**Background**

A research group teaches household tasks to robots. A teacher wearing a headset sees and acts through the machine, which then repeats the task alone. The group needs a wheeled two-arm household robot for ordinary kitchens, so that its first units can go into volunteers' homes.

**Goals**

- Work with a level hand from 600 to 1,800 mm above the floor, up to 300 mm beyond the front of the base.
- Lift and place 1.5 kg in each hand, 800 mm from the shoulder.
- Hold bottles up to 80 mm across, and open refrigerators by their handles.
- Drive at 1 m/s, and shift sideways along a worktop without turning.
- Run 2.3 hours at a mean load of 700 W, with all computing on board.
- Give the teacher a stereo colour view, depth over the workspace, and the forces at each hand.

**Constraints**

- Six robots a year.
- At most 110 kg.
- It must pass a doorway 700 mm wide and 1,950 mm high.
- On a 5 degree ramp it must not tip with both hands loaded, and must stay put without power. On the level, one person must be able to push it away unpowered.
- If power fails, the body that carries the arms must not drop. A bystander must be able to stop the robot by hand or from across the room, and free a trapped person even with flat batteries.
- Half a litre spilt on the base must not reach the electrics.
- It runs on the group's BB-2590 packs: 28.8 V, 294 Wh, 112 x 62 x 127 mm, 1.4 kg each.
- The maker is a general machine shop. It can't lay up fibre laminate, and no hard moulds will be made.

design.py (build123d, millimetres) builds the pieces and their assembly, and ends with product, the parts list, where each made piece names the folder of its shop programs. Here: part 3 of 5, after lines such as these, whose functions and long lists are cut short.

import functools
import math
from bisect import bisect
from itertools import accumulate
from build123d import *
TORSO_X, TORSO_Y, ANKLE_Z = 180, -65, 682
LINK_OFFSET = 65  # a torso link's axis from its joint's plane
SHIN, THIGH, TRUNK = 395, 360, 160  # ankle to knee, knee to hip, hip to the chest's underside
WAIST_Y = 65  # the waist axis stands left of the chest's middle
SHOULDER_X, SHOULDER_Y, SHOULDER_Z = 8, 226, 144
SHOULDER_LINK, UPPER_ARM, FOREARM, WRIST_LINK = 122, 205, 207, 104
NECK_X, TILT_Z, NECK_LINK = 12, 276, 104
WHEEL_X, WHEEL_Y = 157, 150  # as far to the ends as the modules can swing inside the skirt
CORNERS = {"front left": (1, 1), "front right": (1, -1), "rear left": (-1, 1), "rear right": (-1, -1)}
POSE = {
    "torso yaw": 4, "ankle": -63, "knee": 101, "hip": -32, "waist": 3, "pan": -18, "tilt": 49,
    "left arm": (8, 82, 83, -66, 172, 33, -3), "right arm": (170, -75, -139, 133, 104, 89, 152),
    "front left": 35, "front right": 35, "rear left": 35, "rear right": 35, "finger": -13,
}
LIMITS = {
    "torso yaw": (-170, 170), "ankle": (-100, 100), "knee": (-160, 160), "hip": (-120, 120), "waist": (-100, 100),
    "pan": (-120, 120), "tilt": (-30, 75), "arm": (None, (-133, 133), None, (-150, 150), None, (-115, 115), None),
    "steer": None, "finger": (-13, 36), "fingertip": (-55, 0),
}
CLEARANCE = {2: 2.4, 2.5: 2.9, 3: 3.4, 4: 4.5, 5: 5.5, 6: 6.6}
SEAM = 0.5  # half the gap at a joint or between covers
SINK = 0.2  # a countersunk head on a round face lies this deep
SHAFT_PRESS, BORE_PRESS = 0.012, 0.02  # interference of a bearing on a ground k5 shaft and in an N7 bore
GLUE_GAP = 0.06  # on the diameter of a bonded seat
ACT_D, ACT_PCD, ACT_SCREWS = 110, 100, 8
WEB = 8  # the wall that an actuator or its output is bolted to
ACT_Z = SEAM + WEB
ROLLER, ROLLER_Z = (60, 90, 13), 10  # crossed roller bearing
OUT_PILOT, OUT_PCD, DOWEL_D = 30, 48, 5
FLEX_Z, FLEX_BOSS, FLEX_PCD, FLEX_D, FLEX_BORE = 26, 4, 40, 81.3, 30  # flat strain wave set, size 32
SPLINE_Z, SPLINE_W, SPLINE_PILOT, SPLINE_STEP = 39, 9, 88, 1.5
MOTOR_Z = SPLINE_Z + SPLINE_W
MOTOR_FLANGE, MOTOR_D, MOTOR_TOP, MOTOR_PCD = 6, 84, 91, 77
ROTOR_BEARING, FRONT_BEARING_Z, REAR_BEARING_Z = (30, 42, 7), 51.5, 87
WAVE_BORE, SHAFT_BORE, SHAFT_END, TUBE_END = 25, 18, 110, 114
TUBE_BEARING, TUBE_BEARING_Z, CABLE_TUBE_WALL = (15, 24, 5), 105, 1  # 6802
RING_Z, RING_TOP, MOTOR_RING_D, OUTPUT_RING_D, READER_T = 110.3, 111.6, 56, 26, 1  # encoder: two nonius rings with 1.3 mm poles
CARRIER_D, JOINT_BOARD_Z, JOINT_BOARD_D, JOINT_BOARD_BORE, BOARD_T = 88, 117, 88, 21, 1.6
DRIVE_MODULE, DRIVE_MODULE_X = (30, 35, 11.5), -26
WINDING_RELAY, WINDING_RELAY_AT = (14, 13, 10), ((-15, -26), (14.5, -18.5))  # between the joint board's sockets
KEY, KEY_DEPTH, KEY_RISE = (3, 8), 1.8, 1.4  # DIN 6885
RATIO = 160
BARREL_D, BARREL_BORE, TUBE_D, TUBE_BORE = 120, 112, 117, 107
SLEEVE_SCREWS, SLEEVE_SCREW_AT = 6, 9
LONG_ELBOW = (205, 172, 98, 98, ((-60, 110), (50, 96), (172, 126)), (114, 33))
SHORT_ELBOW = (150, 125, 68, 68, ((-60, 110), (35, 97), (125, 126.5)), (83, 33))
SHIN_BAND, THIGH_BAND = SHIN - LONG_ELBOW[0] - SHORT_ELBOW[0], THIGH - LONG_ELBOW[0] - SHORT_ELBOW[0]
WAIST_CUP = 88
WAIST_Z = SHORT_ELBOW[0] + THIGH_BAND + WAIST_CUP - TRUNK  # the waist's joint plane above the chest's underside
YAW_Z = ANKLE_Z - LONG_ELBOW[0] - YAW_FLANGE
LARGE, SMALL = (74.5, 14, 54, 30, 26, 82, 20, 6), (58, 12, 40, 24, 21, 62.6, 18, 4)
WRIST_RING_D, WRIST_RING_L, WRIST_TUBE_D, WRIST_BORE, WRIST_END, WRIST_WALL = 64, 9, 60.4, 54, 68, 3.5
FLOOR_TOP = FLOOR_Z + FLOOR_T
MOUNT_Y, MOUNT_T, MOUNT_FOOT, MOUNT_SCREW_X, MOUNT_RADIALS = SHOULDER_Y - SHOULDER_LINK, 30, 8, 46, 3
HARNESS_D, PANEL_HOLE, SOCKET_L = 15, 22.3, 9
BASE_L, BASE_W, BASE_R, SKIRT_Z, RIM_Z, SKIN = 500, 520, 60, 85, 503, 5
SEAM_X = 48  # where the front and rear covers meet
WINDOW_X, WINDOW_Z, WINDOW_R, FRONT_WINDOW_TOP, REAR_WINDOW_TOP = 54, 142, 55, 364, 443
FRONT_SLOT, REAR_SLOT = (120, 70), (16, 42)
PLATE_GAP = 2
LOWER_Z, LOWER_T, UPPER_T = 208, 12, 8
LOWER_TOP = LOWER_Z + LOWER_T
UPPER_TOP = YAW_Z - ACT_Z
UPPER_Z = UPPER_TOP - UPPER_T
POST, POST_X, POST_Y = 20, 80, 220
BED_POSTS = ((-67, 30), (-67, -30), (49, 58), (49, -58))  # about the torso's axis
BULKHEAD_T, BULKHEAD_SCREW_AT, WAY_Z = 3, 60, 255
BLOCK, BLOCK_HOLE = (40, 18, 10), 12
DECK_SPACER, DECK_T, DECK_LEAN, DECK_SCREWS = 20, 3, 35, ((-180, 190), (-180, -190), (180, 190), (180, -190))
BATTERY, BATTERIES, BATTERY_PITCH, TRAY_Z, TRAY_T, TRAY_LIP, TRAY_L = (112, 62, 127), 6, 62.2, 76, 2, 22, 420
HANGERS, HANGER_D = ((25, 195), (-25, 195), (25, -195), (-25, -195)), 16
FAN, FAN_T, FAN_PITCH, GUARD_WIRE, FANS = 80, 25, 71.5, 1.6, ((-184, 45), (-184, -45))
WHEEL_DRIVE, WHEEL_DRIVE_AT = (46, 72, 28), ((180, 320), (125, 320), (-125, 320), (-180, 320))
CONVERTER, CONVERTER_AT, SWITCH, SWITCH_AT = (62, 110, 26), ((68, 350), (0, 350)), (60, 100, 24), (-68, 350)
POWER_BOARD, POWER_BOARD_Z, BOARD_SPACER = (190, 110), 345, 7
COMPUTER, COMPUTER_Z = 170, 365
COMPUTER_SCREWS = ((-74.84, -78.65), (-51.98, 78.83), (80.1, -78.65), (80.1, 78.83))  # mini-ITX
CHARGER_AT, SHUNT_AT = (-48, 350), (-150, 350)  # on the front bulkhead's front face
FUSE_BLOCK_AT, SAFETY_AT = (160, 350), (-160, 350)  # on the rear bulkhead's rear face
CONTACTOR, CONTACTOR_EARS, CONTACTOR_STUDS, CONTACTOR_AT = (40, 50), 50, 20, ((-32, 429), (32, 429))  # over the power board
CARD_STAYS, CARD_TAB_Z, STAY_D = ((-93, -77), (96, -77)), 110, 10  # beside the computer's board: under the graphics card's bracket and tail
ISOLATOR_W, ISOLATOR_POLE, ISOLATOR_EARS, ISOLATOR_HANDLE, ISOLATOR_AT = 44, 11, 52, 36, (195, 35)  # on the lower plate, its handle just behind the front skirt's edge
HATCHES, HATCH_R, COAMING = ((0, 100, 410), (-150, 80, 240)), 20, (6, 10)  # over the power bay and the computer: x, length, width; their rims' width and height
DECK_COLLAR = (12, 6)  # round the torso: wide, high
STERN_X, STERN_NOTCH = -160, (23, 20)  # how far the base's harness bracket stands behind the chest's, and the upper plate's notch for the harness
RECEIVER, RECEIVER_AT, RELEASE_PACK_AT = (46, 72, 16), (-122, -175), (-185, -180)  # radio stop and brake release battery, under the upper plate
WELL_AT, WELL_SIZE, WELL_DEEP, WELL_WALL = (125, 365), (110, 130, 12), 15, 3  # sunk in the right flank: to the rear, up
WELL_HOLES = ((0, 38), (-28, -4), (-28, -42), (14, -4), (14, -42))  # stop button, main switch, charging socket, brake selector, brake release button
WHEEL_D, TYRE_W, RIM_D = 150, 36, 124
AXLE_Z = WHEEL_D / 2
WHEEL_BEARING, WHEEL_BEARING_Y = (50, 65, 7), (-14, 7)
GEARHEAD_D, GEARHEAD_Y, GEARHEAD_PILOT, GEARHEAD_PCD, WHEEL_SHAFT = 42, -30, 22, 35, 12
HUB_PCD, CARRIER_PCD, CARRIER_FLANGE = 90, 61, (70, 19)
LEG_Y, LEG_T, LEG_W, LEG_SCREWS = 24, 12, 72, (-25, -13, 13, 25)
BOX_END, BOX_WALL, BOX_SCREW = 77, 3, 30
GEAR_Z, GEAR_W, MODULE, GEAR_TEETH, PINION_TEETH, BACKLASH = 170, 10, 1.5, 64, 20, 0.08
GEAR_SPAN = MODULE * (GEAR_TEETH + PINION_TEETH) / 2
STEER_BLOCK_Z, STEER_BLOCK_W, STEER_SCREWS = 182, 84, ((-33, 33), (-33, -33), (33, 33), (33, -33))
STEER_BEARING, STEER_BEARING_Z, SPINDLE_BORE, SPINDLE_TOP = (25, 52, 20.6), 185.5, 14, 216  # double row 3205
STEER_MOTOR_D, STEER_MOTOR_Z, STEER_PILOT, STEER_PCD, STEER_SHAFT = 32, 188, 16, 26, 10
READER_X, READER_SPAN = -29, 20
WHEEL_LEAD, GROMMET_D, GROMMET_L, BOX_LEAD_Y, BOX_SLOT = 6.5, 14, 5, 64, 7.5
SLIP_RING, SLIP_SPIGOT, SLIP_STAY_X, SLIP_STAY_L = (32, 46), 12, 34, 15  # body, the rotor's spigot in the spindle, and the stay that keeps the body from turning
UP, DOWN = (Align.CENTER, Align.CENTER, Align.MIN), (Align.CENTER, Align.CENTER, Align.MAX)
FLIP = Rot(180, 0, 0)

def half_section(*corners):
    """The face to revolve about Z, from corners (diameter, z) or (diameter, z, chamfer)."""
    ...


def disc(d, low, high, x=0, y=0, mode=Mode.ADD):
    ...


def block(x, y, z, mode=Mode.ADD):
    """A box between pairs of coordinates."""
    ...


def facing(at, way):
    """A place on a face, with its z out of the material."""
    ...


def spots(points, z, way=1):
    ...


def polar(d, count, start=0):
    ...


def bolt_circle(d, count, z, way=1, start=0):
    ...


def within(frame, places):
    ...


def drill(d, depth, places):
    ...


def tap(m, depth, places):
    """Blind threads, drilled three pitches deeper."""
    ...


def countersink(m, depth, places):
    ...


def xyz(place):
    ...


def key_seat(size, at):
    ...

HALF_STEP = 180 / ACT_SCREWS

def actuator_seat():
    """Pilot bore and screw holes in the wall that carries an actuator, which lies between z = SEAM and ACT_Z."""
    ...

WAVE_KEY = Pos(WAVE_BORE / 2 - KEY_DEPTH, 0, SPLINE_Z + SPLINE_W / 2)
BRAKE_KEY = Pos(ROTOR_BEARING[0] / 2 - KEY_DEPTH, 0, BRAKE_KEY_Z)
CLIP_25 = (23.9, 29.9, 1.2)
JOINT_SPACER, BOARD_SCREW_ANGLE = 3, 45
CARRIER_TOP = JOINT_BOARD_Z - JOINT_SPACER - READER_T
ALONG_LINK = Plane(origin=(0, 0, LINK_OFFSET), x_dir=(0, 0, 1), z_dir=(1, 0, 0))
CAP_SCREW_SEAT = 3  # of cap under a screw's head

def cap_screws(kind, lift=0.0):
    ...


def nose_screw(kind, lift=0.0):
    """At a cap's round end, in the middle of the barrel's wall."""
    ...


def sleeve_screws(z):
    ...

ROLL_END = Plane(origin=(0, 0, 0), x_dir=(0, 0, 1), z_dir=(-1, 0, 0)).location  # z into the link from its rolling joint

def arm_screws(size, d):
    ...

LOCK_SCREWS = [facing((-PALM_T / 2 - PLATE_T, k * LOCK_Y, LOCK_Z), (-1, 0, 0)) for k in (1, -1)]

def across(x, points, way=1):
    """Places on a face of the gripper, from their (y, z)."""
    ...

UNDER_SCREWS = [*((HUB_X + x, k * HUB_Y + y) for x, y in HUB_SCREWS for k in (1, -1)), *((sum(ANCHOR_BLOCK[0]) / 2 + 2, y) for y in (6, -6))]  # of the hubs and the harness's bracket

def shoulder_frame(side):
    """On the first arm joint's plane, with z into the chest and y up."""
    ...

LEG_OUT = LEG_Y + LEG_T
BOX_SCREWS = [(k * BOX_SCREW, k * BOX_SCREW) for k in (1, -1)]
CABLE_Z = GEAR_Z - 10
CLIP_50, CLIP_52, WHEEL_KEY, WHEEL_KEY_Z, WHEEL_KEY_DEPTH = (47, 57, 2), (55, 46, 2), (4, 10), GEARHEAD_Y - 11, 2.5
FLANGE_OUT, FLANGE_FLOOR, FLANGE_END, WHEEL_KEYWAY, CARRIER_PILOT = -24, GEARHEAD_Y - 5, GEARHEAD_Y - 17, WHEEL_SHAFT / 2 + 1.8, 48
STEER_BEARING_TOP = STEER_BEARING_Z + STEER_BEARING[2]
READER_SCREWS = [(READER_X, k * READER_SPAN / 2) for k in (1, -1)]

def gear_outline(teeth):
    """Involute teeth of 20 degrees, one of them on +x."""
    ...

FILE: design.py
def make_steering_pinion():
    bore, top = STEER_SHAFT + 0.03, GEAR_Z + GEAR_W
    with BuildPart() as pinion:
        extrude(Pos(0, 0, GEAR_Z + 1) * gear_outline(PINION_TEETH), GEAR_W - 1, dir=(0, 0, 1))
        revolve(half_section((0, GEAR_Z), (bore, GEAR_Z), (bore, top - 0.4), (bore + 0.8, top), (0, top)), Axis.Z, mode=Mode.SUBTRACT)
        block((0, STEER_SHAFT / 2 + KEY_RISE), (-KEY[0] / 2, KEY[0] / 2), (GEAR_Z, GEAR_Z + GEAR_W), Mode.SUBTRACT)
    return pinion.part


def make_steering_block():
    bore, half = STEER_BEARING[1] - BORE_PRESS, STEER_BLOCK_W / 2
    with BuildPart() as housing:
        with BuildSketch(Plane.XY.offset(STEER_BLOCK_Z)) as outline:
            Polygon((-half, -half), (half, -half), (GEAR_SPAN + 22, -16), (GEAR_SPAN + 22, 16), (half, half), (-half, half), align=None)
            fillet(outline.vertices(), 8)
        extrude(amount=LOWER_Z - STEER_BLOCK_Z)
        revolve(half_section((0, STEER_BLOCK_Z), (bore + 1, STEER_BLOCK_Z), (bore, STEER_BLOCK_Z + 0.5), (bore, STEER_BEARING_TOP), (0, STEER_BEARING_TOP)), Axis.Z, mode=Mode.SUBTRACT)
        disc(bore - 6, STEER_BLOCK_Z, LOWER_Z, mode=Mode.SUBTRACT)
        disc(CLIP_52[0], STEER_BEARING_Z - 2.15, STEER_BEARING_Z, mode=Mode.SUBTRACT)
        disc(STEER_MOTOR_D + 1, STEER_MOTOR_Z, LOWER_Z, GEAR_SPAN, 0, Mode.SUBTRACT)
        disc(STEER_PILOT + 0.05, STEER_BLOCK_Z, LOWER_Z, GEAR_SPAN, 0, Mode.SUBTRACT)
        countersink(3, STEER_MOTOR_Z - STEER_BLOCK_Z, within(Pos(GEAR_SPAN, 0, 0), bolt_circle(STEER_PCD, 4, STEER_BLOCK_Z, -1, 45)))
        tap(5, 12, spots(STEER_SCREWS, LOWER_Z))
        tap(3, 8, spots(READER_SCREWS, LOWER_Z))
        tap(3, 11, spots([(SLIP_STAY_X, 0)], LOWER_Z))
    return housing.part


STEER_THREADS = bolt_circle(STEER_PCD, 4, STEER_MOTOR_Z, -1, 45)
STEER_KEY = Pos(STEER_SHAFT / 2 - KEY_DEPTH, 0, GEAR_Z + 5.5)
STEER_MOTOR_TOP = STEER_MOTOR_Z + 108


def make_steering_motor():
    z, d = STEER_MOTOR_Z, STEER_MOTOR_D
    with BuildPart() as case:
        revolve(half_section((STEER_SHAFT + 0.1, z - 2), (STEER_PILOT, z - 2, 0.3), (STEER_PILOT, z), (d, z, 0.4), (d, z + 43), (d - 2, z + 43), (d - 2, z + 97), (d - 4, z + 97), (d - 4, STEER_MOTOR_TOP, 1), (0, STEER_MOTOR_TOP),
                             (0, z + 14), (18.2, z + 14), (18.2, z + 10), (STEER_SHAFT + 0.1, z + 10)), Axis.Z)
        drill(3, 6, STEER_THREADS)
    return case.part


def make_steering_shaft():
    with BuildPart() as shaft:
        revolve(half_section((0, GEAR_Z + 0.8), (STEER_SHAFT, GEAR_Z + 0.8, 0.4), (STEER_SHAFT, STEER_MOTOR_Z + 10.1), (18, STEER_MOTOR_Z + 10.1), (18, STEER_MOTOR_Z + 13.9), (0, STEER_MOTOR_Z + 13.9)), Axis.Z)
        key_seat(KEY, STEER_KEY)
    return shaft.part


def make_steering_reader():
    with BuildPart() as reader:
        block((READER_X - 4, -19.4), (-READER_SPAN / 2 - 4, READER_SPAN / 2 + 4), (LOWER_Z, LOWER_Z + 6))
        drill(CLEARANCE[3], 6, spots(READER_SCREWS, LOWER_Z + 6))
    return reader.part


SLIP_Z = SPINDLE_TOP + 2


def make_slip_ring_rotor():
    """Bonded in the spindle's bore; the motor's lead plugs into its lower end."""
    spigot, low = SPINDLE_BORE - GLUE_GAP, SPINDLE_TOP - SLIP_SPIGOT
    with BuildPart() as rotor:
        revolve(half_section((0, low), (spigot, low, 0.5), (spigot, SPINDLE_TOP), (20, SPINDLE_TOP), (20, SLIP_Z + 4.1), (26, SLIP_Z + 4.1), (26, SLIP_Z + 27.9), (0, SLIP_Z + 27.9)), Axis.Z)
    return rotor.part


def make_slip_ring_body():
    """It rides on its rotor's bearings, and its forked tab lies loosely round the stay."""
    (d, length), fork = SLIP_RING, 6.2
    with BuildPart() as body:
        block((0, SLIP_STAY_X + 5), (-6, 6), (SLIP_Z, SLIP_Z + 2))
        block((SLIP_STAY_X - 4, SLIP_STAY_X + 5), (-fork / 2, fork / 2), (SLIP_Z, SLIP_Z + 2), Mode.SUBTRACT)
        revolve(half_section((0, SLIP_Z), (d, SLIP_Z), (d, SLIP_Z + length, 1), (0, SLIP_Z + length)), Axis.Z)
        revolve(half_section((0, SLIP_Z), (20.1, SLIP_Z), (20.1, SLIP_Z + 4), (26.1, SLIP_Z + 4), (26.1, SLIP_Z + 28), (0, SLIP_Z + 28)), Axis.Z, mode=Mode.SUBTRACT)
    return body.part


def make_wheel_leg():
    """In the axle's coordinates: -y is up."""
    top = AXLE_Z - GEAR_Z
    with BuildPart() as leg:
        with BuildSketch(Plane.XY.offset(LEG_Y)) as outline:
            Polygon((-LEG_W / 2, LEG_W / 2), (-LEG_W / 2, -LEG_W / 2), (-31, top), (31, top), (LEG_W / 2, -LEG_W / 2), (LEG_W / 2, LEG_W / 2), align=None)
            fillet(outline.vertices().group_by(Axis.Y)[-1], 4)
            with Locations((0, AXLE_Z - CABLE_Z)):
                Circle(GROMMET_D / 2, mode=Mode.SUBTRACT)
        extrude(amount=LEG_T)
        bore = CARRIER_PILOT + 0.04
        revolve(half_section((0, LEG_Y), (bore + 1, LEG_Y), (bore, LEG_Y + 0.5), (bore, LEG_OUT), (0, LEG_OUT)), Axis.Z, mode=Mode.SUBTRACT)
        countersink(4, LEG_T, bolt_circle(CARRIER_PCD, 4, LEG_OUT))
        drill(4, LEG_T, spots(BOX_SCREWS, LEG_OUT))
        tap(5, 12, [facing((x, top, LEG_Y + LEG_T / 2), (0, -1, 0)) for x in LEG_SCREWS])
    return leg.part

def make_wheel_carrier():
    """A stub axle round the gearhead."""
    d, front, (flange, inner), seat, bore = WHEEL_BEARING[0], GEARHEAD_Y - 4, CARRIER_FLANGE, WHEEL_BEARING_Y[1] + WHEEL_BEARING[2], GEARHEAD_D + 0.2
    with BuildPart() as carrier:
        revolve(half_section((GEARHEAD_PILOT + 0.05, front), (d, front, 0.8), (d, WHEEL_BEARING_Y[0] - 2.15), (CLIP_50[0], WHEEL_BEARING_Y[0] - 2.15), (CLIP_50[0], WHEEL_BEARING_Y[0]), (d, WHEEL_BEARING_Y[0]), (d, seat),
                             (d + 4, seat), (d + 4, inner), (flange, inner, 0.4), (flange, LEG_Y, 0.4), (CARRIER_PILOT, LEG_Y), (CARRIER_PILOT, LEG_Y + 3, 0.5), (bore, LEG_Y + 3, 0.5), (bore, GEARHEAD_Y), (GEARHEAD_PILOT + 0.05, GEARHEAD_Y, 0.4)), Axis.Z)
        countersink(3, 4, bolt_circle(GEARHEAD_PCD, 4, front, -1, 45))
        drill(4, LEG_Y - inner, bolt_circle(CARRIER_PCD, 4, LEG_Y))
    return carrier.part


GEARHEAD_THREADS = bolt_circle(GEARHEAD_PCD, 4, GEARHEAD_Y, -1, 45)
WHEEL_KEY_AT = Pos(WHEEL_SHAFT / 2 - WHEEL_KEY_DEPTH, 0, WHEEL_KEY_Z)


def make_wheel_motor():
    z, end = GEARHEAD_Y, BOX_END - BOX_WALL - 1
    with BuildPart() as case:
        revolve(half_section((WHEEL_SHAFT + 0.1, z - 2), (GEARHEAD_PILOT, z - 2, 0.3), (GEARHEAD_PILOT, z), (GEARHEAD_D, z, 0.5), (GEARHEAD_D, LEG_OUT + 1), (60, LEG_OUT + 1, 1), (60, end, 1), (0, end),
                             (0, z + 16), (24.2, z + 16), (24.2, z + 12), (WHEEL_SHAFT + 0.1, z + 12)), Axis.Z)
        drill(3, 7, GEARHEAD_THREADS)
    return case.part


def make_wheel_shaft():
    with BuildPart() as shaft:
        revolve(half_section((0, FLANGE_END - 1), (WHEEL_SHAFT, FLANGE_END - 1, 0.5), (WHEEL_SHAFT, GEARHEAD_Y + 12.1), (24, GEARHEAD_Y + 12.1), (24, GEARHEAD_Y + 15.9), (0, GEARHEAD_Y + 15.9)), Axis.Z)
        key_seat(WHEEL_KEY, WHEEL_KEY_AT)
    return shaft.part


def make_wheel_hub():
    half, bore, rim, inner = TYRE_W / 2, WHEEL_BEARING[1] - BORE_PRESS, RIM_D - GLUE_GAP, WHEEL_BEARING_Y[1]
    with BuildPart() as hub:
        revolve(half_section((bore, -half, 0.5), (rim, -half, 0.8), (rim, half, 0.8), (bore, half, 0.5), (bore, inner), (bore - 4, inner), (bore - 4, -inner), (bore, -inner)), Axis.Z)
        tap(4, 12, bolt_circle(HUB_PCD, 4, -half, -1, 45))
    return hub.part


def make_tyre():
    half = TYRE_W / 2
    with BuildPart() as tyre:
        revolve(half_section((RIM_D, -half), (WHEEL_D, -half), (WHEEL_D, half), (RIM_D, half)), Axis.Z)
        fillet(tyre.edges().filter_by(GeomType.CIRCLE).group_by(SortBy.RADIUS)[-1], 9)
    return tyre.part


def make_drive_flange():
    """A cup over the carrier's nose."""
    face, pilot, floor = -TYRE_W / 2, WHEEL_BEARING[1] - 0.06, FLANGE_FLOOR
    with BuildPart() as flange:
        revolve(half_section((WHEEL_SHAFT + 0.02, FLANGE_END, 0.4), (26, FLANGE_END, 0.8), (26, floor - 5), (68, floor - 5, 2), (68, FLANGE_OUT), (HUB_PCD + 12, FLANGE_OUT, 0.8), (HUB_PCD + 12, face, 0.3), (pilot, face),
                             (pilot, face + 3, 0.5), (pilot - 5, face + 3), (pilot - 5, floor), (WHEEL_SHAFT + 0.02, floor, 0.4)), Axis.Z)
        drill(CLEARANCE[4], face - FLANGE_OUT, bolt_circle(HUB_PCD, 4, face, start=45))
        block((0, WHEEL_KEYWAY), (-WHEEL_KEY[0] / 2, WHEEL_KEY[0] / 2), (FLANGE_END, floor), Mode.SUBTRACT)
    return flange.part


BOX_CABLE_HOLE = facing((0, -LEG_W / 2, BOX_LEAD_Y), (0, -1, 0))


def make_motor_box():
    """Its slot passes the motor's lead as the box slides on."""
    with BuildPart() as box:
        with BuildSketch(Plane.XY.offset(LEG_OUT)):
            RectangleRounded(LEG_W, LEG_W, 4)
        extrude(amount=BOX_END - LEG_OUT)
        disc(LEG_W - 2 * BOX_WALL, LEG_OUT, BOX_END - BOX_WALL, mode=Mode.SUBTRACT)
        drill(CLEARANCE[4], BOX_END - LEG_OUT, spots(BOX_SCREWS, BOX_END))
        drill(8, 4, spots(BOX_SCREWS, BOX_END))
        drill(GROMMET_D, 8, [BOX_CABLE_HOLE])
        block((-BOX_SLOT / 2, BOX_SLOT / 2), (-LEG_W / 2, 0), (LEG_OUT, BOX_LEAD_Y), Mode.SUBTRACT)
    return box.part


def make_grommet():
    """Slit, so that it goes round the lead once its plug is through, and pushed into its hole up to the collar; z is out of the wall."""
    bore = WHEEL_LEAD + 0.2
    with BuildPart() as grommet:
        revolve(half_section((bore, 2), (GROMMET_D + 3, 2, 0.8), (GROMMET_D + 3, 0), (GROMMET_D + 0.4, 0), (GROMMET_D + 0.4, -GROMMET_L, 0.6), (bore, -GROMMET_L)), Axis.Z)
    return grommet.part


# ================================================================ chassis
TORSO_AT = Pos(TORSO_X, TORSO_Y, 0)
POSTS = [(j * POST_X, k * POST_Y) for j in (1, -1) for k in (1, -1)] + [(TORSO_X + x, TORSO_Y + y) for x, y in BED_POSTS]
POST_L = UPPER_Z - LOWER_TOP
MODULES = {name: Pos(j * WHEEL_X, k * WHEEL_Y, 0) * Rot(0, 0, 90 * k) for name, (j, k) in CORNERS.items()}
BATTERY_Y = [(k - (BATTERIES - 1) / 2) * BATTERY_PITCH for k in range(BATTERIES)]
BATTERY_PLUG_X = 30
FAN_SCREWS = [(j * FAN_PITCH / 2, k * FAN_PITCH / 2) for j in (1, -1) for k in (1, -1)]
FAN_HOLES = [(x + u, y + v) for x, y in FANS for u, v in FAN_SCREWS]
HALVES, SEAMS = (Location(), Rot(0, 0, 180)), (SEAM_X, -SEAM_X)  # front and rear
INSIDE_X, INSIDE_Y = BASE_L / 2 - SKIN, BASE_W / 2 - SKIN


def wall_blocks(side_x, end_y, z):
    """Places of cover blocks in the front half, on its sides and its end: their y points inward."""
    return [*(Pos(x, k * INSIDE_Y, z) * Rot(0, 0, 90 + 90 * k) for x in side_x for k in (1, -1)), *(Pos(INSIDE_X, y, z) * Rot(0, 0, 90) for y in end_y)]


LOWER_BLOCKS = [wall_blocks([seam + WINDOW_X], (65, -65), LOWER_Z - BLOCK[2]) for seam in SEAMS]
UPPER_BLOCKS = [wall_blocks([seam + WINDOW_X], (165, -165), UPPER_TOP) for seam in SEAMS]


def block_holes(blocks):
    return [xyz(half * b * Pos(0, BLOCK_HOLE, 0))[:2] for half, some in zip(HALVES, blocks) for b in some]


def base_plan(inset, z):
    with BuildSketch(Plane.XY.offset(z)) as plan:
        RectangleRounded(BASE_L - 2 * inset, BASE_W - 2 * inset, BASE_R - inset)
    return plan.sketch


ISOLATOR_SCREWS = [(ISOLATOR_AT[0], ISOLATOR_AT[1] + k * ISOLATOR_EARS / 2) for k in (1, -1)]


def make_lower_plate():
    with BuildPart() as plate:
        extrude(base_plan(SKIN + PLATE_GAP, LOWER_Z), LOWER_T)
        with BuildSketch(Plane.XY.offset(LOWER_Z)):
            with Locations(*[m * Pos(22, 0, 0) for m in MODULES.values()]):
                RectangleRounded(120, 46, 12)
            with Locations(*FANS):
                Circle(FAN / 2 - 2)
            with Locations(*[(BATTERY_PLUG_X, y) for y in BATTERY_Y]):
                Circle(13)
            with Locations(ISOLATOR_AT):
                Circle(ISOLATOR_HANDLE / 2 + 1)
        extrude(amount=LOWER_T, mode=Mode.SUBTRACT)
        drill(CLEARANCE[6], LOWER_T, spots([*POSTS, *HANGERS], LOWER_TOP))
        drill(CLEARANCE[5], LOWER_T, [m * p for m in MODULES.values() for p in spots(STEER_SCREWS, LOWER_TOP)])
        drill(4, LOWER_T, spots([*block_holes(LOWER_BLOCKS), *FAN_HOLES], LOWER_TOP))
        drill(3, LOWER_T, spots(ISOLATOR_SCREWS, LOWER_TOP))
    return plate.part


PLATE_END = PLATE_GAP - INSIDE_X
STERN = Pos(STERN_X, 0, UPPER_Z + FLOOR_TOP) * FLIP  # a second harness bracket hangs under the upper plate as the first stands on the chest's floor
STERN_SCREWS = [(STERN_X + x, y) for x, y in UNDER_SCREWS[-2:]]
HUNG_UNITS = (("Stop receiver", RECEIVER, RECEIVER_AT), ("Release battery", CONVERTER, RELEASE_PACK_AT))


def hatch(x, length, width, more=0):
    with BuildSketch() as opening:
        with Locations((x, 0)):
            RectangleRounded(length + 2 * more, width + 2 * more, HATCH_R + more)
    return opening.sketch


def make_upper_plate():
    """Its hatches let the cooling air out, and a hand in to fuses, pack plugs and the tray's screws."""
    with BuildPart() as plate:
        extrude(base_plan(SKIN + PLATE_GAP, UPPER_Z), UPPER_T)
        with BuildSketch(Plane.XY.offset(UPPER_Z)):
            with Locations((TORSO_X, TORSO_Y)):
                Circle(ACT_D / 2 + 1)
            add([hatch(*size) for size in HATCHES])
            with Locations((PLATE_END, 0)):
                SlotOverall(2 * STERN_NOTCH[0], STERN_NOTCH[1])
        extrude(amount=UPPER_T, mode=Mode.SUBTRACT)
        drill(CLEARANCE[6], UPPER_T, spots(POSTS, UPPER_TOP))
        drill(CLEARANCE[4], UPPER_T, spots(STERN_SCREWS, UPPER_TOP))
        drill(4, UPPER_T, spots([*block_holes(UPPER_BLOCKS), *DECK_SCREWS], UPPER_TOP))
        drill(3, UPPER_T, spots([p for _, size, at in HUNG_UNITS for p in ears(size, at)], UPPER_TOP))
    return plate.part


def make_power_coaming():
    """Sealed on round the hatch, so that what gets under the deck runs off the plate's edge, down the covers and onto the floor."""
    with BuildPart() as rim:
        with BuildSketch(Plane.XY.offset(UPPER_TOP)):
            add(hatch(*HATCHES[0], COAMING[0]))
            add(hatch(*HATCHES[0]), mode=Mode.SUBTRACT)
        extrude(amount=COAMING[1])
    return rim.part


def make_computer_coaming():
    """Its two legs run on to the plate's edge, and keep the harness's notch dry too."""
    with BuildPart() as rim:
        with BuildSketch(Plane.XY.offset(UPPER_TOP)):
            for more, mode in ((COAMING[0], Mode.ADD), (0, Mode.SUBTRACT)):
                add(hatch(*HATCHES[1], more), mode=mode)
                with Locations((PLATE_END, 0)):
                    Rectangle(HATCHES[1][0] - PLATE_END, STERN_NOTCH[1] + 8 + 2 * more, align=(Align.MIN, Align.CENTER), mode=mode)
        extrude(amount=COAMING[1])
    return rim.part


def make_torso_bed():
    """In the first actuator's coordinates: z and y are reversed."""
    with BuildPart() as bed:
        with BuildSketch(Plane.XY.offset(SEAM)):
            with Locations((-8, 0)):
                RectangleRounded(138, 138, 10)
        extrude(amount=WEB)
        actuator_seat()
        drill(CLEARANCE[6], WEB, spots(BED_POSTS, ACT_Z))
    return bed.part


POST_SIDE_Z = (BULKHEAD_SCREW_AT, POST_L - BULKHEAD_SCREW_AT)


def make_post():
    with BuildPart() as post:
        Box(POST, POST, POST_L, align=UP)
        tap(6, 16, spots([(0, 0)], POST_L) + spots([(0, 0)], 0, -1))
        drill(4, POST, across(POST / 2, [(0, z) for z in POST_SIDE_Z]))
    return post.part


# A bulkhead's face towards the power bay: its x runs across the robot and its y up
BULKHEADS = {k: Plane(origin=(k * (POST_X - POST / 2 - BULKHEAD_T), 0, 0), x_dir=(0, -k, 0), z_dir=(-k, 0, 0)).location for k in (1, -1)}
BULKHEAD_SCREWS = [(k * POST_Y, LOWER_TOP + z) for k in (1, -1) for z in POST_SIDE_Z]
BULKHEAD_WAYS = [(x, WAY_Z) for x in (-152, -48, 60, 152)]
POWER_BOARD_HOLES = [(j * (POWER_BOARD[0] / 2 - 5), k * (POWER_BOARD[1] / 2 - 5)) for j in (1, 0, -1) for k in (1, -1)]


def ears(size, at=(0, 0)):
    return [(at[0], at[1] + k * (size[1] / 2 - 4)) for k in (1, -1)]


CONTACTOR_SCREWS = [(x + k * CONTACTOR_EARS / 2, y) for x, y in CONTACTOR_AT for k in (1, -1)]
STAY_HOLES = [(-x, COMPUTER_Z + y) for x, y in CARD_STAYS]


def bulkhead(tapped, plain=()):
    with BuildPart() as wall:
        with BuildSketch():
            with Locations((0, (LOWER_TOP + UPPER_Z) / 2)):
                RectangleRounded(2 * POST_Y + POST, POST_L - 4, 6)
            with Locations(*BULKHEAD_WAYS):
                SlotOverall(84, 26, mode=Mode.SUBTRACT)
        extrude(amount=-BULKHEAD_T)
        drill(CLEARANCE[4], BULKHEAD_T, spots([*BULKHEAD_SCREWS, *plain], 0))
        drill(3, BULKHEAD_T, spots([*tapped, *(p for at in WHEEL_DRIVE_AT for p in ears(WHEEL_DRIVE, at))], 0))
    return wall.part


def make_front_bulkhead():
    return bulkhead([*((x, POWER_BOARD_Z + y) for x, y in POWER_BOARD_HOLES), *ears(CONVERTER, CHARGER_AT), *ears(CONVERTER, SHUNT_AT), *CONTACTOR_SCREWS])


def make_rear_bulkhead():
    return bulkhead([*((-x, COMPUTER_Z + y) for x, y in COMPUTER_SCREWS), *(p for at in CONVERTER_AT for p in ears(CONVERTER, at)), *(p for at in (SWITCH_AT, FUSE_BLOCK_AT, SAFETY_AT) for p in ears(SWITCH, at))], STAY_HOLES)


TRAY_FLOOR = TRAY_Z + TRAY_T


def make_battery_tray():
    half = BATTERY[0] / 2 + 2.5
    with BuildPart() as tray:
        with BuildSketch(Plane.XZ) as profile:
            Polygon((-half - TRAY_T, TRAY_Z), (half + TRAY_T, TRAY_Z), (half + TRAY_T, TRAY_Z + TRAY_LIP), (half, TRAY_Z + TRAY_LIP), (half, TRAY_FLOOR), (-half, TRAY_FLOOR), (-half, TRAY_Z + TRAY_LIP), (-half - TRAY_T, TRAY_Z + TRAY_LIP), align=None)
            fillet(profile.vertices().group_by(Axis.Y)[1], TRAY_T)
            fillet(profile.vertices().group_by(Axis.Y)[0], 2 * TRAY_T)
        extrude(amount=TRAY_L / 2, both=True)
        drill(CLEARANCE[6], TRAY_T, spots(HANGERS, TRAY_FLOOR))
    return tray.part


def make_hanger():
    length = LOWER_Z - TRAY_FLOOR
    with BuildPart() as hanger:
        disc(HANGER_D, 0, length)
        tap(6, 16, spots([(0, 0)], length) + spots([(0, 0)], 0, -1))
    return hanger.part


def make_battery():
    """BB-2590 case, with its round socket on top."""
    with BuildPart() as pack:
        Box(*BATTERY, align=UP)
        fillet(pack.edges().filter_by(Axis.Z), 5)
        drill(20, 8, spots([(BATTERY_PLUG_X, 0)], BATTERY[2]))
    return pack.part


def make_battery_pad():
    with BuildPart() as pad:
        block((-BATTERY[0] / 2 + 4, 10), (BATTERY_Y[0] - 28, BATTERY_Y[-1] + 28), (TRAY_FLOOR + BATTERY[2] - 1, LOWER_Z))
    return pad.part


def make_unit(size):
    """A bought drive, converter or switch: a heat plate with two ears, a ribbed case and a row of sockets at each end."""
    w, length, high = size
    with BuildPart() as unit:
        Box(w, length, 3, align=UP)
        Box(w, length - 16, high, align=UP)
        with Locations((0, 0, high)):
            with GridLocations(6, 0, int(w / 6) - 1, 1):
                Box(3, length - 34, 4, align=DOWN, mode=Mode.SUBTRACT)
        for k in (1, -1):
            block((4 - w / 2, w / 2 - 4), (k * (length / 2 - 8), k * (length / 2 - 10)), (5, high - 5), Mode.SUBTRACT)
        drill(CLEARANCE[3], 3, spots(ears(size), 3))
    return unit.part


def make_contactor():
    """A sealed can on a flange, with two M5 studs and their nuts."""
    d, high = CONTACTOR
    with BuildPart() as can:
        with BuildSketch():
            RectangleRounded(CONTACTOR_EARS + 10, d, 8)
        extrude(amount=3)
        revolve(half_section((0, 3), (d - 1, 3), (d - 1, high, 2), (0, high)), Axis.Z)
        for k in (1, -1):
            disc(9, high, high + 7, k * CONTACTOR_STUDS / 2)
            disc(5, high, high + 10, k * CONTACTOR_STUDS / 2)
        drill(CLEARANCE[3], 3, spots([(k * CONTACTOR_EARS / 2, 0) for k in (1, -1)], 3))
    return can.part


ISOLATOR_POLES = [3 + (k + 0.5) * ISOLATOR_POLE for k in range(BATTERIES)]


def make_isolator():
    """A cam switch on a foot, with a pole for each pack and sunk terminals on both sides. Its shaft runs down through the foot, and is turned from under the skirt."""
    half, top, end = ISOLATOR_W / 2, 3 + BATTERIES * ISOLATOR_POLE, SKIRT_Z + 5 - LOWER_TOP
    with BuildPart() as switch:
        Box(ISOLATOR_EARS + 8, ISOLATOR_W, 3, align=UP)
        Box(ISOLATOR_W, ISOLATOR_W, top, align=UP)
        for k in (1, -1):
            drill(5, 4, across(k * half, [(0, z) for z in ISOLATOR_POLES], k))
        disc(12, end + 20, 0)
        disc(30, end + 15, end + 20)
        block((-4, 4), (-ISOLATOR_HANDLE / 2, ISOLATOR_HANDLE / 2), (end, end + 15))
        drill(CLEARANCE[3], 3, spots([(k * ISOLATOR_EARS / 2, 0) for k in (1, -1)], 3))
    return switch.part


def make_power_board():
    with BuildPart() as board:
        with BuildSketch():
            RectangleRounded(*POWER_BOARD, 3)
            with Locations(*POWER_BOARD_HOLES):
                Circle(1.6, mode=Mode.SUBTRACT)
        extrude(amount=BOARD_T)
    return board.part


CARD_Y, COOLER_Y = -62, 17
COOLER_SCREWS = [(x, COOLER_Y + y) for x, y in polar(106, 4, 45)]
COMPUTER_THREADS = spots(COOLER_SCREWS, 20)


def make_main_board():
    half = COMPUTER / 2
    with BuildPart() as board:
        block((-half, half), (-half, half), (0, BOARD_T))
        drill(CLEARANCE[3], BOARD_T, spots(COMPUTER_SCREWS, BOARD_T))
        block((-26, 26), (-12, 46), (BOARD_T, 8))  # processor
        block((-50, 40), (CARD_Y - 4, CARD_Y + 4), (BOARD_T, 12))  # PCIe slot
        block((-half, 18 - half), (-45, 68), (BOARD_T, 34))  # sockets
        for x in (54, 62):
            block((x - 2, x + 2), (-40, 70), (BOARD_T, 32))  # memory
        block((-48, 38), (CARD_Y - 0.9, CARD_Y + 0.9), (4, 12), Mode.SUBTRACT)
        for x, y in COOLER_SCREWS:
            disc(7, BOARD_T, 20, x, y)
        drill(3, 7, COMPUTER_THREADS)
    return board.part


def make_cooler():
    with BuildPart() as cooler:
        block((-26, 26), (-12, 46), (8, 20))
        block((-46, 46), (-29, 63), (20, 84))
        with Locations((0, COOLER_Y, 24)):
            with GridLocations(8, 0, 11, 1):
                Box(4, 92, 36, align=UP, mode=Mode.SUBTRACT)  # fins
        disc(84, 78, 84, 0, COOLER_Y, Mode.SUBTRACT)
        disc(32, 78, 84, 0, COOLER_Y)
        drill(7, 60, spots(COOLER_SCREWS, 84))
        drill(CLEARANCE[3], 4, spots(COOLER_SCREWS, 24))
    return cooler.part


def make_graphics_card():
    with BuildPart() as card:
        block((-COMPUTER / 2, 88), (CARD_Y - 34, CARD_Y + 4), (12, 118))
        drill(88, 6, [facing((0, CARD_Y - 34, 65), (0, -1, 0))])
        block((-47.8, 37.8), (CARD_Y - 0.8, CARD_Y + 0.8), (4.5, 12))  # edge contacts
        for x, y in CARD_STAYS:  # the tabs of its bracket and of its tail
            block((0, x + math.copysign(5, x)), (y - 9, y + 9), (CARD_TAB_Z, CARD_TAB_Z + 1))
        drill(CLEARANCE[4], 1, spots(CARD_STAYS, CARD_TAB_Z + 1))
    return card.part


def make_card_stay():
    length = BOARD_SPACER + CARD_TAB_Z
    with BuildPart() as stay:
        disc(STAY_D, 0, length)
        tap(4, 12, spots([(0, 0)], length) + spots([(0, 0)], 0, -1))
    return stay.part


def make_fan():
    with BuildPart() as fan:
        with BuildSketch():
            RectangleRounded(FAN, FAN, 4)
            Circle(FAN / 2 - 2, mode=Mode.SUBTRACT)
            Circle(16)
        extrude(amount=FAN_T)
        with Locations((0, 0, FAN_T / 2)):
            with PolarLocations(26, 7):
                Box(22, 1.5, 20, rotation=(40, 0, 0))  # blades
        block((-FAN / 2, FAN / 2), (-2, 2), (0, 2))
        block((-2, 2), (-FAN / 2, FAN / 2), (0, 2))
        drill(CLEARANCE[4], FAN_T, spots(FAN_SCREWS, FAN_T))
    return fan.part


def make_fan_guard():
    """Its round wires are drawn square"""
    with BuildPart() as guard:
        with BuildSketch():
            for d in range(FAN - 4, 10, -15):
                Circle(d / 2)
                Circle(d / 2 - GUARD_WIRE, mode=Mode.SUBTRACT)
            for angle in (45, -45):
                Rectangle(FAN_PITCH * math.sqrt(2), GUARD_WIRE, angle)
            with Locations(*FAN_SCREWS):
                Circle(4)
                Circle(CLEARANCE[4] / 2, mode=Mode.SUBTRACT)
        extrude(amount=GUARD_WIRE)
    return guard.part


# ================================================================ covers of the base, each built as a front half
WELL = Plane(origin=(WELL_AT[0], BASE_W / 2, WELL_AT[1]), x_dir=(-1, 0, 0), z_dir=(0, 1, 0)).location
WELL_SEATS = spots(WELL_HOLES, -WELL_DEEP)
DECK_Z = UPPER_TOP + DECK_SPACER


def base_skin(seam):
    with BuildPart() as skin:
        extrude(base_plan(0, SKIRT_Z), RIM_Z - SKIRT_Z)
        extrude(base_plan(SKIN, SKIRT_Z), RIM_Z - SKIRT_Z, mode=Mode.SUBTRACT)
        split(bisect_by=Plane.YZ.offset(seam + SEAM), keep=Keep.TOP)
    return skin.part


def window(seam, top, inset=0.0):
    with BuildSketch(Plane.XZ) as opening:
        with Locations((seam + WINDOW_X + inset, WINDOW_Z + inset)):
            RectangleRounded(BASE_L, top - WINDOW_Z - 2 * inset, WINDOW_R - inset, align=(Align.MIN, Align.MIN))
    return opening.sketch


def surround(seam, top, slot, y):
    with BuildPart() as cover:
        add(base_skin(seam))
        extrude(window(seam, top), BASE_W, both=True, mode=Mode.SUBTRACT)
        block((0, BASE_L), (y - slot[0] / 2, y + slot[0] / 2), (RIM_Z - slot[1], RIM_Z), Mode.SUBTRACT)
    return cover.part


def make_front_surround():
    return surround(SEAM_X, FRONT_WINDOW_TOP, FRONT_SLOT, TORSO_Y)


def make_rear_surround():
    return surround(-SEAM_X, REAR_WINDOW_TOP, REAR_SLOT, 0)


def panel(seam, top):
    with BuildPart() as sheet:
        add(base_skin(seam))
        extrude(window(seam, top, SEAM), BASE_W, both=True, mode=Mode.INTERSECT)
    return sheet.part


def make_front_panel():
    return panel(SEAM_X, FRONT_WINDOW_TOP)


def make_rear_panel():
    with BuildPart() as sheet:
        add(panel(-SEAM_X, REAR_WINDOW_TOP))
        with BuildSketch(Plane(WELL)):
            RectangleRounded(*WELL_SIZE)
        extrude(amount=-SKIN, mode=Mode.SUBTRACT)
    return sheet.part


def make_switch_well():
    """Glued behind the rear panel, it shields the key, the plug and the brake release, while the stop button stands 24 proud of the flank"""
    with BuildPart() as well:
        for wall, deep in ((8, WELL_WALL), (WELL_WALL, WELL_DEEP)):
            with BuildSketch(Plane.XY.offset(-SKIN)):
                RectangleRounded(WELL_SIZE[0] + 2 * wall, WELL_SIZE[1] + 2 * wall, WELL_SIZE[2] + wall)
            extrude(amount=-deep)
        with BuildSketch():
            RectangleRounded(*WELL_SIZE)
        extrude(amount=-WELL_DEEP, mode=Mode.SUBTRACT)
        drill(PANEL_HOLE, SKIN, WELL_SEATS)
    return well.part


def panel_switch():
    """Bezel, thread and contacts for a 22 mm hole."""
    revolve(half_section((0, 6), (27, 6, 1.5), (27, 0), (22, 0), (22, -SOCKET_L, 0.5), (18, -SOCKET_L), (18, -26), (0, -26)), Axis.Z)


def make_main_switch():
    with BuildPart() as switch:
        panel_switch()
        block((-1, 1), (-9, 9), (6, 26))  # key
    return switch.part


def make_brake_selector():
    with BuildPart() as switch:
        panel_switch()
        block((-2.5, 2.5), (-10, 10), (6, 14))  # knob
    return switch.part


def make_release_button():
    """Its button lies below its bezel, so that no knock presses it."""
    with BuildPart() as switch:
        panel_switch()
        disc(18, 4, 6, mode=Mode.SUBTRACT)
    return switch.part


def make_cover_block():
    """Glued inside the covers and screwed to the chassis"""
    with BuildPart() as lug:
        block((-BLOCK[0] / 2, BLOCK[0] / 2), (0, BLOCK[1]), (0, BLOCK[2]))
        fillet(lug.edges().filter_by(Axis.Z).group_by(Axis.Y)[-1], 5)
        drill(CLEARANCE[4], BLOCK[2], spots([(0, BLOCK_HOLE)], BLOCK[2]))
    return lug.part


def deck_form(wall, top=RIM_Z - 1):
    """The hollow of the tray, or with its wall the whole of it."""
    lean, low = math.radians(DECK_LEAN), DECK_Z + DECK_T - wall
    inset = lambda z: SKIN + 1 + (DECK_T - wall) / math.cos(lean) + (RIM_Z - 1 - z) * math.tan(lean)
    with BuildPart() as form:
        extrude(base_plan(inset(low), low), top - low, taper=-DECK_LEAN)
        fillet(form.faces().sort_by(Axis.Z)[0].edges(), 6 + wall)
    return form.part


def deck_notch(more=0):
    """Lets the torso through; it is open to the front."""
    with BuildSketch(Plane.XY.offset(DECK_Z)) as notch:
        with Locations((TORSO_X - TUBE_D / 2 - 3.5 - more, TORSO_Y)):
            SlotOverall(220 + 2 * more, TUBE_D + 7 + 2 * more, align=(Align.MIN, Align.CENTER))
    return notch.sketch


def make_deck():
    with BuildPart() as deck:
        add(deck_form(DECK_T))
        add(deck_form(0), mode=Mode.SUBTRACT)
        extrude(deck_notch(), RIM_Z - DECK_Z, mode=Mode.SUBTRACT)
        drill(CLEARANCE[4], DECK_T, spots(DECK_SCREWS, DECK_Z + DECK_T))
    return deck.part


def make_deck_collar():
    """Sealed on round the notch and against the deck's front wall, it makes the deck a tray that holds a litre."""
    wide, high = DECK_COLLAR
    with BuildPart() as collar:
        extrude(deck_notch(wide), DECK_T + high)
        fillet(collar.faces().sort_by(Axis.Z)[-1].edges(), 2)
        extrude(deck_notch(), DECK_T + high, mode=Mode.SUBTRACT)
        add(Pos(-SEAM, 0, 0) * deck_form(0), mode=Mode.INTERSECT)
    return collar.part


def make_stop_button():
    """Z is out of the panel."""
    with BuildPart() as button:
        revolve(half_section((0, 39), (40, 39, 5), (40, 26, 1), (18, 20), (18, 11), (29.5, 11, 2), (29.5, 0), (22, 0), (22, -20), (0, -20)), Axis.Z)
    return button.part


def make_panel_socket():
    """With its plug; z is out of the panel."""
    with BuildPart() as socket:
        revolve(half_section((0, 12), (19, 12, 1), (19, 9), (25, 9, 0.8), (25, 2), (27, 2, 0.5), (27, 0), (22, 0), (22, -SOCKET_L, 0.5), (0, -SOCKET_L)), Axis.Z)
    return socket.part


def make_stop_contacts():
    with BuildPart() as contacts:
        revolve(half_section((22, -SKIN), (29, -SKIN), (29, -21), (22, -21)), Axis.Z)
        block((-15, 15), (-20, 20), (-47, -20))
    return contacts.part


# ================================================================ where each copy stands, and the order in which it goes on
PLACES, BODIES, JOINS, JOINTS, COUPLES, DRIVES, SPRINGS, STOPS = {}, {"base": []}, [], [], [], [], [], []
X, Y, Z = Vector(1, 0, 0), Vector(0, 1, 0), Vector(0, 0, 1)


def turned(frame, way):
    """A direction of that frame, in the product's."""
    return [round(v, 6) + 0.0 for v in ((frame * Pos(Vector(way))).position - frame.position).normalized()]


def seat(origin, x, z):
    return Plane(origin=origin, x_dir=x, z_dir=z).location


def copy(piece, body, place):
    PLACES.setdefault(piece, []).append(place)
    BODIES.setdefault(body, []).append(name := f"{piece}-{len(PLACES[piece])}")
    return name


class Stage:
    """What is built in one go. Places and ways are given in its frame; copies belong to its body unless another is named."""

    def __init__(self, name, body, frame):
        self.name, self.body, self.frame, self.steps = name, body, frame, []

    def step(self, names, way, travel, **how):
        self.steps.append({"put": names, **({"from": turned(self.frame, way), "travel": travel} if way is not None and self.steps else {}), **how})

    def put(self, piece, way=Z, travel=60, at=Location(), body=None, **how):
        name = copy(piece, body or self.body, self.frame * at)
        self.step([name], way, travel, **how)
        return name

    def several(self, piece, places, way=Z, travel=60, body=None):
        names = [copy(piece, body or self.body, self.frame * p) for p in places]
        self.step(names, way, travel)
        return names

    def unit(self, parts, way=Z, travel=60):
        """The parts of one bought unit, each as (piece, body, place)."""
        names = [copy(piece, body or self.body, self.frame * at) for piece, body, at in parts]
        self.step(names, way, travel)
        return names

    def screws(self, piece, places, body=None, travel=0):
        """Each goes in along its own axis; those that are parallel in one step."""
        ways = {}
        for p in places:
            ways.setdefault(tuple(turned(p, Z)), []).append(p)
        return [name for way, same in ways.items() for name in self.several(piece, same, way, travel or float(piece.rpartition("x")[2]) + 8, body)]

    def take(self, other, way=Z, travel=60, **how):
        self.steps.append({"group": other.name, "steps": other.steps})
        first = not any("put" in s for s in self.steps)
        self.steps.append({"put": ["@" + other.name], **({} if first or way is None else {"from": turned(self.frame, way), "travel": travel}), **how})

    def local(self, place):
        return self.frame.inverse() * place


def join(kind, *pairs):
    JOINS.extend([a, b, kind] for a, b in pairs)


def hinge(name, on, moves, frame, axis, limits=None, drawn=0, **how):
    JOINTS.append({"name": name, "type": "hinge", "on": on, "moves": moves, "at": xyz(frame), "axis": turned(frame, axis), **({"range": [v - drawn for v in limits]} if limits else {}), **how})


ROBOT = Rot(0, 0, 180)
FRAME = {"base": ROBOT}


def link(name, on, moves, offset, axis, drawn, limits):
    """The next link of a chain, turned about Y or Z as it is drawn."""
    FRAME[moves] = FRAME[on] * offset * Rot(*(axis * drawn))
    hinge(name, on, moves, FRAME[moves], axis, limits, drawn)
    return FRAME[moves]


def skeleton():
    for name, on, moves, offset, axis in (
        ("torso yaw", "base", "pedestal", Pos(TORSO_X, TORSO_Y, ANKLE_Z), Z), ("ankle", "pedestal", "shin", Pos(0, LINK_OFFSET, 0), Y), ("knee", "shin", "thigh", Pos(0, 0, SHIN), Y),
        ("hip", "thigh", "trunk", Pos(0, 0, THIGH), Y), ("waist", "trunk", "chest", Pos(0, LINK_OFFSET, TRUNK), Z),
    ):
        link(name, on, moves, offset, axis, POSE[name], LIMITS[name])
    FRAME["chest"] *= Pos(0, -WAIST_Y, 0)
    link("pan", "chest", "neck", Pos(NECK_X, 0, TILT_Z), Z, POSE["pan"], LIMITS["pan"])
    link("tilt", "neck", "head", Location(), Y, POSE["tilt"], LIMITS["tilt"])
    for side, k in (("left", 1), ("right", -1)):
        offsets = (Pos(SHOULDER_X, k * SHOULDER_Y, SHOULDER_Z) * Rot(-90 * k, 0, 90 * k), Location(), *(Pos(0, 0, z) for z in (SHOULDER_LINK, UPPER_ARM, FOREARM, WRIST_LINK, WRIST_LINK)))
        bodies = arm_bodies(side)
        for n, offset in enumerate(offsets):
            link(f"{side} arm {n + 1}", bodies[n], bodies[n + 1], offset, Y if n % 2 else Z, POSE[f"{side} arm"][n], LIMITS["arm"][n])
    for name, (j, k) in CORNERS.items():
        link(f"{name} steer", "base", f"{name} fork", Pos(j * WHEEL_X, k * WHEEL_Y, 0), Z, POSE[name], LIMITS["steer"])
        link(f"{name} wheel", f"{name} fork", f"{name} wheel", Pos(0, 0, AXLE_Z), Y, 0, None)


def arm_bodies(side):
    return ["chest", *(f"{side} {part}" for part in ("shoulder", "deltoid", "upper arm", "forearm", "wrist", "cuff", "hand"))]


def bearing(stage, name, at, inner, outer, way=Z, travel=60):
    return stage.unit([(f"{name} inner ring", inner, at), (f"{name} outer ring", outer, at)], way, travel)

def torso_actuator(joint, fixed, moving, frame, output):
    """One actuator, built on the bench from its output end. frame lies on the fixed link, output on the moving one."""
    rotor = f"{joint} rotor"
    s = Stage(f"{joint} actuator", fixed, frame)
    out = s.local(output)
    housing = s.put("Bearing housing")
    seal = s.put("Lip seal", -Z, 15, Pos(0, 0, 2.5))
    bearing(s, "Crossed roller", Pos(0, 0, ROLLER_Z), moving, fixed, Z, 25)
    hub = s.put("Output hub", -Z, 35, out, moving)
    dowel = s.put("Dowel pin 5x12", -Z, 20, out * Pos(OUT_PCD / 2, 0, -6.5), moving)
    s.put("Hub clamp", Z, 20, out, moving)
    s.put("Spline carrier", Z, 25)
    flexspline = s.put("Flexspline", Z, 30, out, moving)
    s.screws("Cap screw M6x16", within(out, bolt_circle(FLEX_PCD, ACT_SCREWS, FLEX_Z + FLEX_BOSS)), moving, 45)
    s.put("Circular spline", Z, 25)

    shaft = Stage(f"{joint} rotor shaft", rotor, frame)  # its two rear bearings are pressed home while its front end stands on the anvil
    journal = shaft.put("Rotor shaft")
    magnets = shaft.put("Motor rotor", Z, 60)
    rear = bearing(shaft, "Rotor bearing", Pos(0, 0, REAR_BEARING_Z), rotor, fixed, Z, 35)
    guide = bearing(shaft, "Tube bearing", Pos(0, 0, TUBE_BEARING_Z), moving, rotor, Z, 20)
    motor = Stage(f"{joint} motor", fixed, frame)
    case = motor.put("Motor housing")
    front = bearing(motor, "Rotor bearing", Pos(0, 0, FRONT_BEARING_Z), rotor, fixed, Z, 50)
    stator = motor.put("Motor stator", Z, 45)
    motor.take(shaft, Z, 65)
    keys = [motor.put("Key 3x3x8", X, 60, WAVE_KEY, rotor)]
    wave = motor.put("Wave generator", -Z, 20, body=rotor)
    clip = motor.put("Circlip 25", -Z, 10, Pos(0, 0, SPLINE_Z - CLIP_25[2]), rotor)
    s.take(motor, Z, 90)
    s.screws("Cap screw M5x45", bolt_circle(ACT_PCD, ACT_SCREWS, MOTOR_Z + MOTOR_FLANGE), travel=110)
    s.put("Wave spring", Z, 30, Pos(0, 0, REAR_BEARING_Z + ROTOR_BEARING[2]))
    s.put("Brake seat", Z, 35)
    keys += [s.put("Key 3x3x8", X, 60, BRAKE_KEY, rotor)]
    s.unit([("Brake body", fixed, Location()), ("Brake disc", rotor, Location())], Z, 30)
    tube = s.put("Cable tube", Z, TUBE_END + 10, out, moving)  # slides through its bearing, which keeps it in line while the compound sets
    rings = s.put("Motor encoder ring", Z, 15, body=rotor), s.put("Output encoder ring", Z, 15, body=moving)
    s.put("Board carrier", Z, 15)
    s.screws("Countersunk screw M3x30", bolt_circle(MOTOR_PCD, 4, CARRIER_TOP, start=HALF_STEP))
    s.put("Encoder reader", Z, 15)
    s.several("Spacer 3x3", bolt_circle(MOTOR_PCD, 4, CARRIER_TOP + READER_T, start=BOARD_SCREW_ANGLE), Z, 15)
    board = s.put("Joint board", Z, 15, Pos(0, 0, JOINT_BOARD_Z))
    s.screws("Button screw M3x8", bolt_circle(MOTOR_PCD, 4, JOINT_BOARD_Z + BOARD_T, start=BOARD_SCREW_ANGLE))
    drive = s.put("Torso servo drive", Z, 15, Pos(DRIVE_MODULE_X, 0, JOINT_BOARD_Z + BOARD_T))
    relays = s.several("Winding relay", spots(WINDING_RELAY_AT, JOINT_BOARD_Z + BOARD_T), Z, 15)

    join("press", (seal, housing), (dowel, hub), (front[0], journal), (front[1], case), (rear[0], journal), (guide[1], journal))
    join("glue", (tube, hub), (guide[0], tube), (magnets, journal), (stator, case), (rings[0], journal), (rings[1], tube))
    join("snap", (clip, journal))
    join("solder", *((unit, board) for unit in (drive, *relays)))
    axis = next(j["axis"] for j in JOINTS if j["name"] == joint)
    JOINTS.append({"name": rotor, "type": "hinge", "on": fixed, "moves": rotor, "at": xyz(frame), "axis": axis})
    COUPLES.append({"follows": rotor, "drive": joint, "ratio": -RATIO, "between": [wave, flexspline], "unit": True})
    DRIVES.append({"joint": joint, "by": [stator, magnets], "rated": 96, "peak": 261, "speed": 40, "brake": True})
    return s


def actuator_screws(stage, frame, body):
    stage.screws("Countersunk screw M5x16", within(stage.local(frame), bolt_circle(ACT_PCD, ACT_SCREWS, SEAM, -1, HALF_STEP)), body)


def output_screws(stage, frame, body):
    stage.screws("Cap screw M6x16", within(stage.local(frame), bolt_circle(OUT_PCD, ACT_SCREWS, ACT_Z, start=HALF_STEP)), body, 150)


def tube_screws(stage, frame, z, body):
    stage.screws("Countersunk screw M4x10", within(stage.local(frame), sleeve_screws(z)), body)


def elbow_frames():
    """Each elbow's place, from the pedestal up."""
    return [FRAME[body] * seat(origin, x, z) for body, origin, x, z in (
        ("pedestal", (0, LINK_OFFSET, 0), -Z, -Y), ("shin", (0, 0, 0), Z, Y), ("shin", (0, 0, SHIN), -Z, Y), ("thigh", (0, 0, 0), Z, -Y), ("thigh", (0, 0, THIGH), -Z, -Y), ("trunk", (0, 0, 0), Z, Y))]


def torso(s):
    """From the yaw actuator's bed up to the waist actuator."""
    elbows, bodies = elbow_frames(), ("pedestal", "shin", "thigh", "trunk")
    foot = FRAME["pedestal"] * Pos(0, 0, YAW_Z - ANKLE_Z) * Rot(0, 0, -90)
    yaw = Stage("torso bed", "base", ROBOT * TORSO_AT * Pos(0, 0, YAW_Z) * FLIP)
    yaw.put("Torso bed")
    yaw.take(torso_actuator("torso yaw", "base", "pedestal", yaw_frame(), foot * FLIP), Z, 20)
    actuator_screws(yaw, yaw.frame, "base")
    s.take(yaw, Z, 140)
    s.screws("Cap screw M6x30", within(TORSO_AT, spots(BED_POSTS, YAW_Z - SEAM)))
    spigot = s.put("Yaw spigot", Z, 20, s.local(foot), "pedestal")  # each spigot is bonded in its socket, so that the radial screws only locate and secure it
    output_screws(s, foot, "pedestal")
    for n, (joint, sleeve_piece, band) in enumerate((("ankle", "Shin sleeve", SHIN_BAND), ("knee", "Link sleeve", THIGH_BAND), ("hip", "Link sleeve", THIGH_BAND))):
        fixed, moving, case, driven = bodies[n], bodies[n + 1], elbows[2 * n], elbows[2 * n + 1]
        kinds = (SHORT_ELBOW if n else LONG_ELBOW, LONG_ELBOW if n < 2 else SHORT_ELBOW)
        pair = Stage(f"{joint} joint", fixed, case)
        lower = pair.put("Short elbow" if n else "Pedestal")
        pair.take(torso_actuator(joint, fixed, moving, case, driven * FLIP), Z, 140)
        actuator_screws(pair, case, fixed)
        upper = pair.put("Long elbow" if n < 2 else "Trunk", -Z, 20, pair.local(driven), moving)
        output_screws(pair, driven, moving)
        for frame, kind, body in zip((case, driven), kinds, (fixed, moving)):
            at = pair.local(frame)
            pair.put("Long cap" if kind is LONG_ELBOW else "Short cap", turned(at, Z), 45, at, body)
            pair.screws("Cap screw M3x8", within(at, cap_screws(kind, CAP_SCREW_SEAT)), body, 40)
            pair.screws("Cap screw M2x8", within(at, nose_screw(kind, CAP_SCREW_SEAT)), body, 40)
        s.take(pair, turned(s.local(case), -X), 30)
        tube_screws(s, case * ALONG_LINK.location, kinds[0][0] - SLEEVE_SCREW_AT, fixed)
        end = driven * ALONG_LINK.location * Pos(0, 0, kinds[1][0])
        join("glue", (spigot, lower))
        spigot = s.put(sleeve_piece, turned(s.local(end), Z), 30, s.local(end), moving)
        join("glue", (spigot, upper))
        tube_screws(s, end, -SLEEVE_SCREW_AT, moving)
    waist = Stage("waist joint", "trunk", waist_frame())
    join("glue", (spigot, waist.put("Waist cup")))
    waist.take(torso_actuator("waist", "trunk", "chest", waist.frame, FRAME["chest"] * Pos(0, WAIST_Y, WAIST_Z) * FLIP), Z, 100)
    actuator_screws(waist, waist.frame, "trunk")
    s.take(waist, turned(s.local(waist.frame), -Z), 80)
    tube_screws(s, waist.frame, WAIST_CUP - SLEEVE_SCREW_AT, "trunk")


def yaw_frame():
    return ROBOT * TORSO_AT * Pos(0, 0, YAW_Z) * Rot(0, 180, 0)


def waist_frame():
    return FRAME["trunk"] * seat((0, LINK_OFFSET, TRUNK + WAIST_Z), -Y, -Z)


def arm_actuator(s, joint, size, fixed, moving, case, output, screws=None, collar=None):
    """Goes into the socket at case, and is screwed there."""
    kind, at = "Large" if size is LARGE else "Small", s.local(case)
    halves = s.unit([(f"{kind} actuator case", fixed, at), (f"{kind} actuator output", moving, s.local(output))], turned(at, -Z), 45)
    s.screws("Countersunk screw M3x8", within(at, arm_screws(size, (collar or size[5]) - 2 * SINK)[:screws]), fixed)
    DRIVES.append({"joint": joint, "by": halves, **({"rated": 12, "peak": 30.5, "speed": 36} if size is LARGE else {"rated": 3.6, "peak": 7, "speed": 48})})


def arm_sockets(side):
    """For each joint of an arm, the sockets of its actuator's case and output, and each link's place."""
    bodies, lengths = arm_bodies(side), (SHOULDER_LINK, SHOULDER_LINK, UPPER_ARM, FOREARM, WRIST_LINK, WRIST_LINK)
    links = [FRAME[body] * (seat((0, 0, 0), Z, -Y) if n % 2 else seat((0, 0, length if n else 0), -Z, Y)) for n, (body, length) in enumerate(zip(bodies[1:], lengths))]
    sockets = [FRAME["chest"] * shoulder_frame(1 if side == "left" else -1)]
    for n, (place, length) in enumerate(zip(links, lengths)):
        sockets += [place, place * Pos(length, 0, 0) * ROLL_END][:: 1 if n % 2 else -1]
    sockets.append(FRAME[bodies[-1]])
    return list(zip(sockets[::2], sockets[1::2])), links


def arm(side):
    bodies, (sockets, links) = arm_bodies(side), arm_sockets(side)
    s = Stage(f"{side} arm", "chest", sockets[0][0])
    s.put("Shoulder mount")
    shells, sizes = [], [LARGE] * 4 + [SMALL] * 3
    arm_actuator(s, f"{side} arm 1", LARGE, *bodies[:2], *sockets[0], screws=MOUNT_RADIALS)
    for n, piece in enumerate(("Shoulder link", "Shoulder link", "Upper arm", "Forearm", "Wrist link", "Wrist link", None)):
        size, (case, output) = sizes[n], sockets[n]
        if piece:  # each shell gets the next actuator on the bench
            limb = Stage(f"{bodies[n + 1]} link", bodies[n + 1], links[n])
            shells.append(limb.put(piece))
            arm_actuator(limb, f"{side} arm {n + 2}", sizes[n + 1], *bodies[n + 1:n + 3], *sockets[n + 1])
        way = turned(s.local(output), Z)
        s.take(limb if piece else wrist(side), way, 40)
        for place in within(output, arm_screws(size, (size[5] if piece else WRIST_RING_D) - 2 * SINK)):
            out = Vector(turned(place, Z))
            facing_link = n in (1, 3) and out.dot(Vector(turned(links[n - 1], X))) > 0.8
            path = [out * (45 if n == 3 else 14), Vector(turned(output, Z)) * 150] if facing_link else [out * 16]
            s.put("Countersunk screw M3x8", None, at=s.local(place), body=bodies[n + 1], path=[list(move) for move in path])
        if 0 < n < 6:
            join("clamp", (s.put("Large band" if size is LARGE else "Small band", None, at=s.local(case), body=bodies[n], in_place="opened"), shells[n - 1]))
    s.take(gripper(side), way, 30)
    s.screws("Thumb screw M4x12", within(s.local(output), LOCK_SCREWS), bodies[-1])
    return s
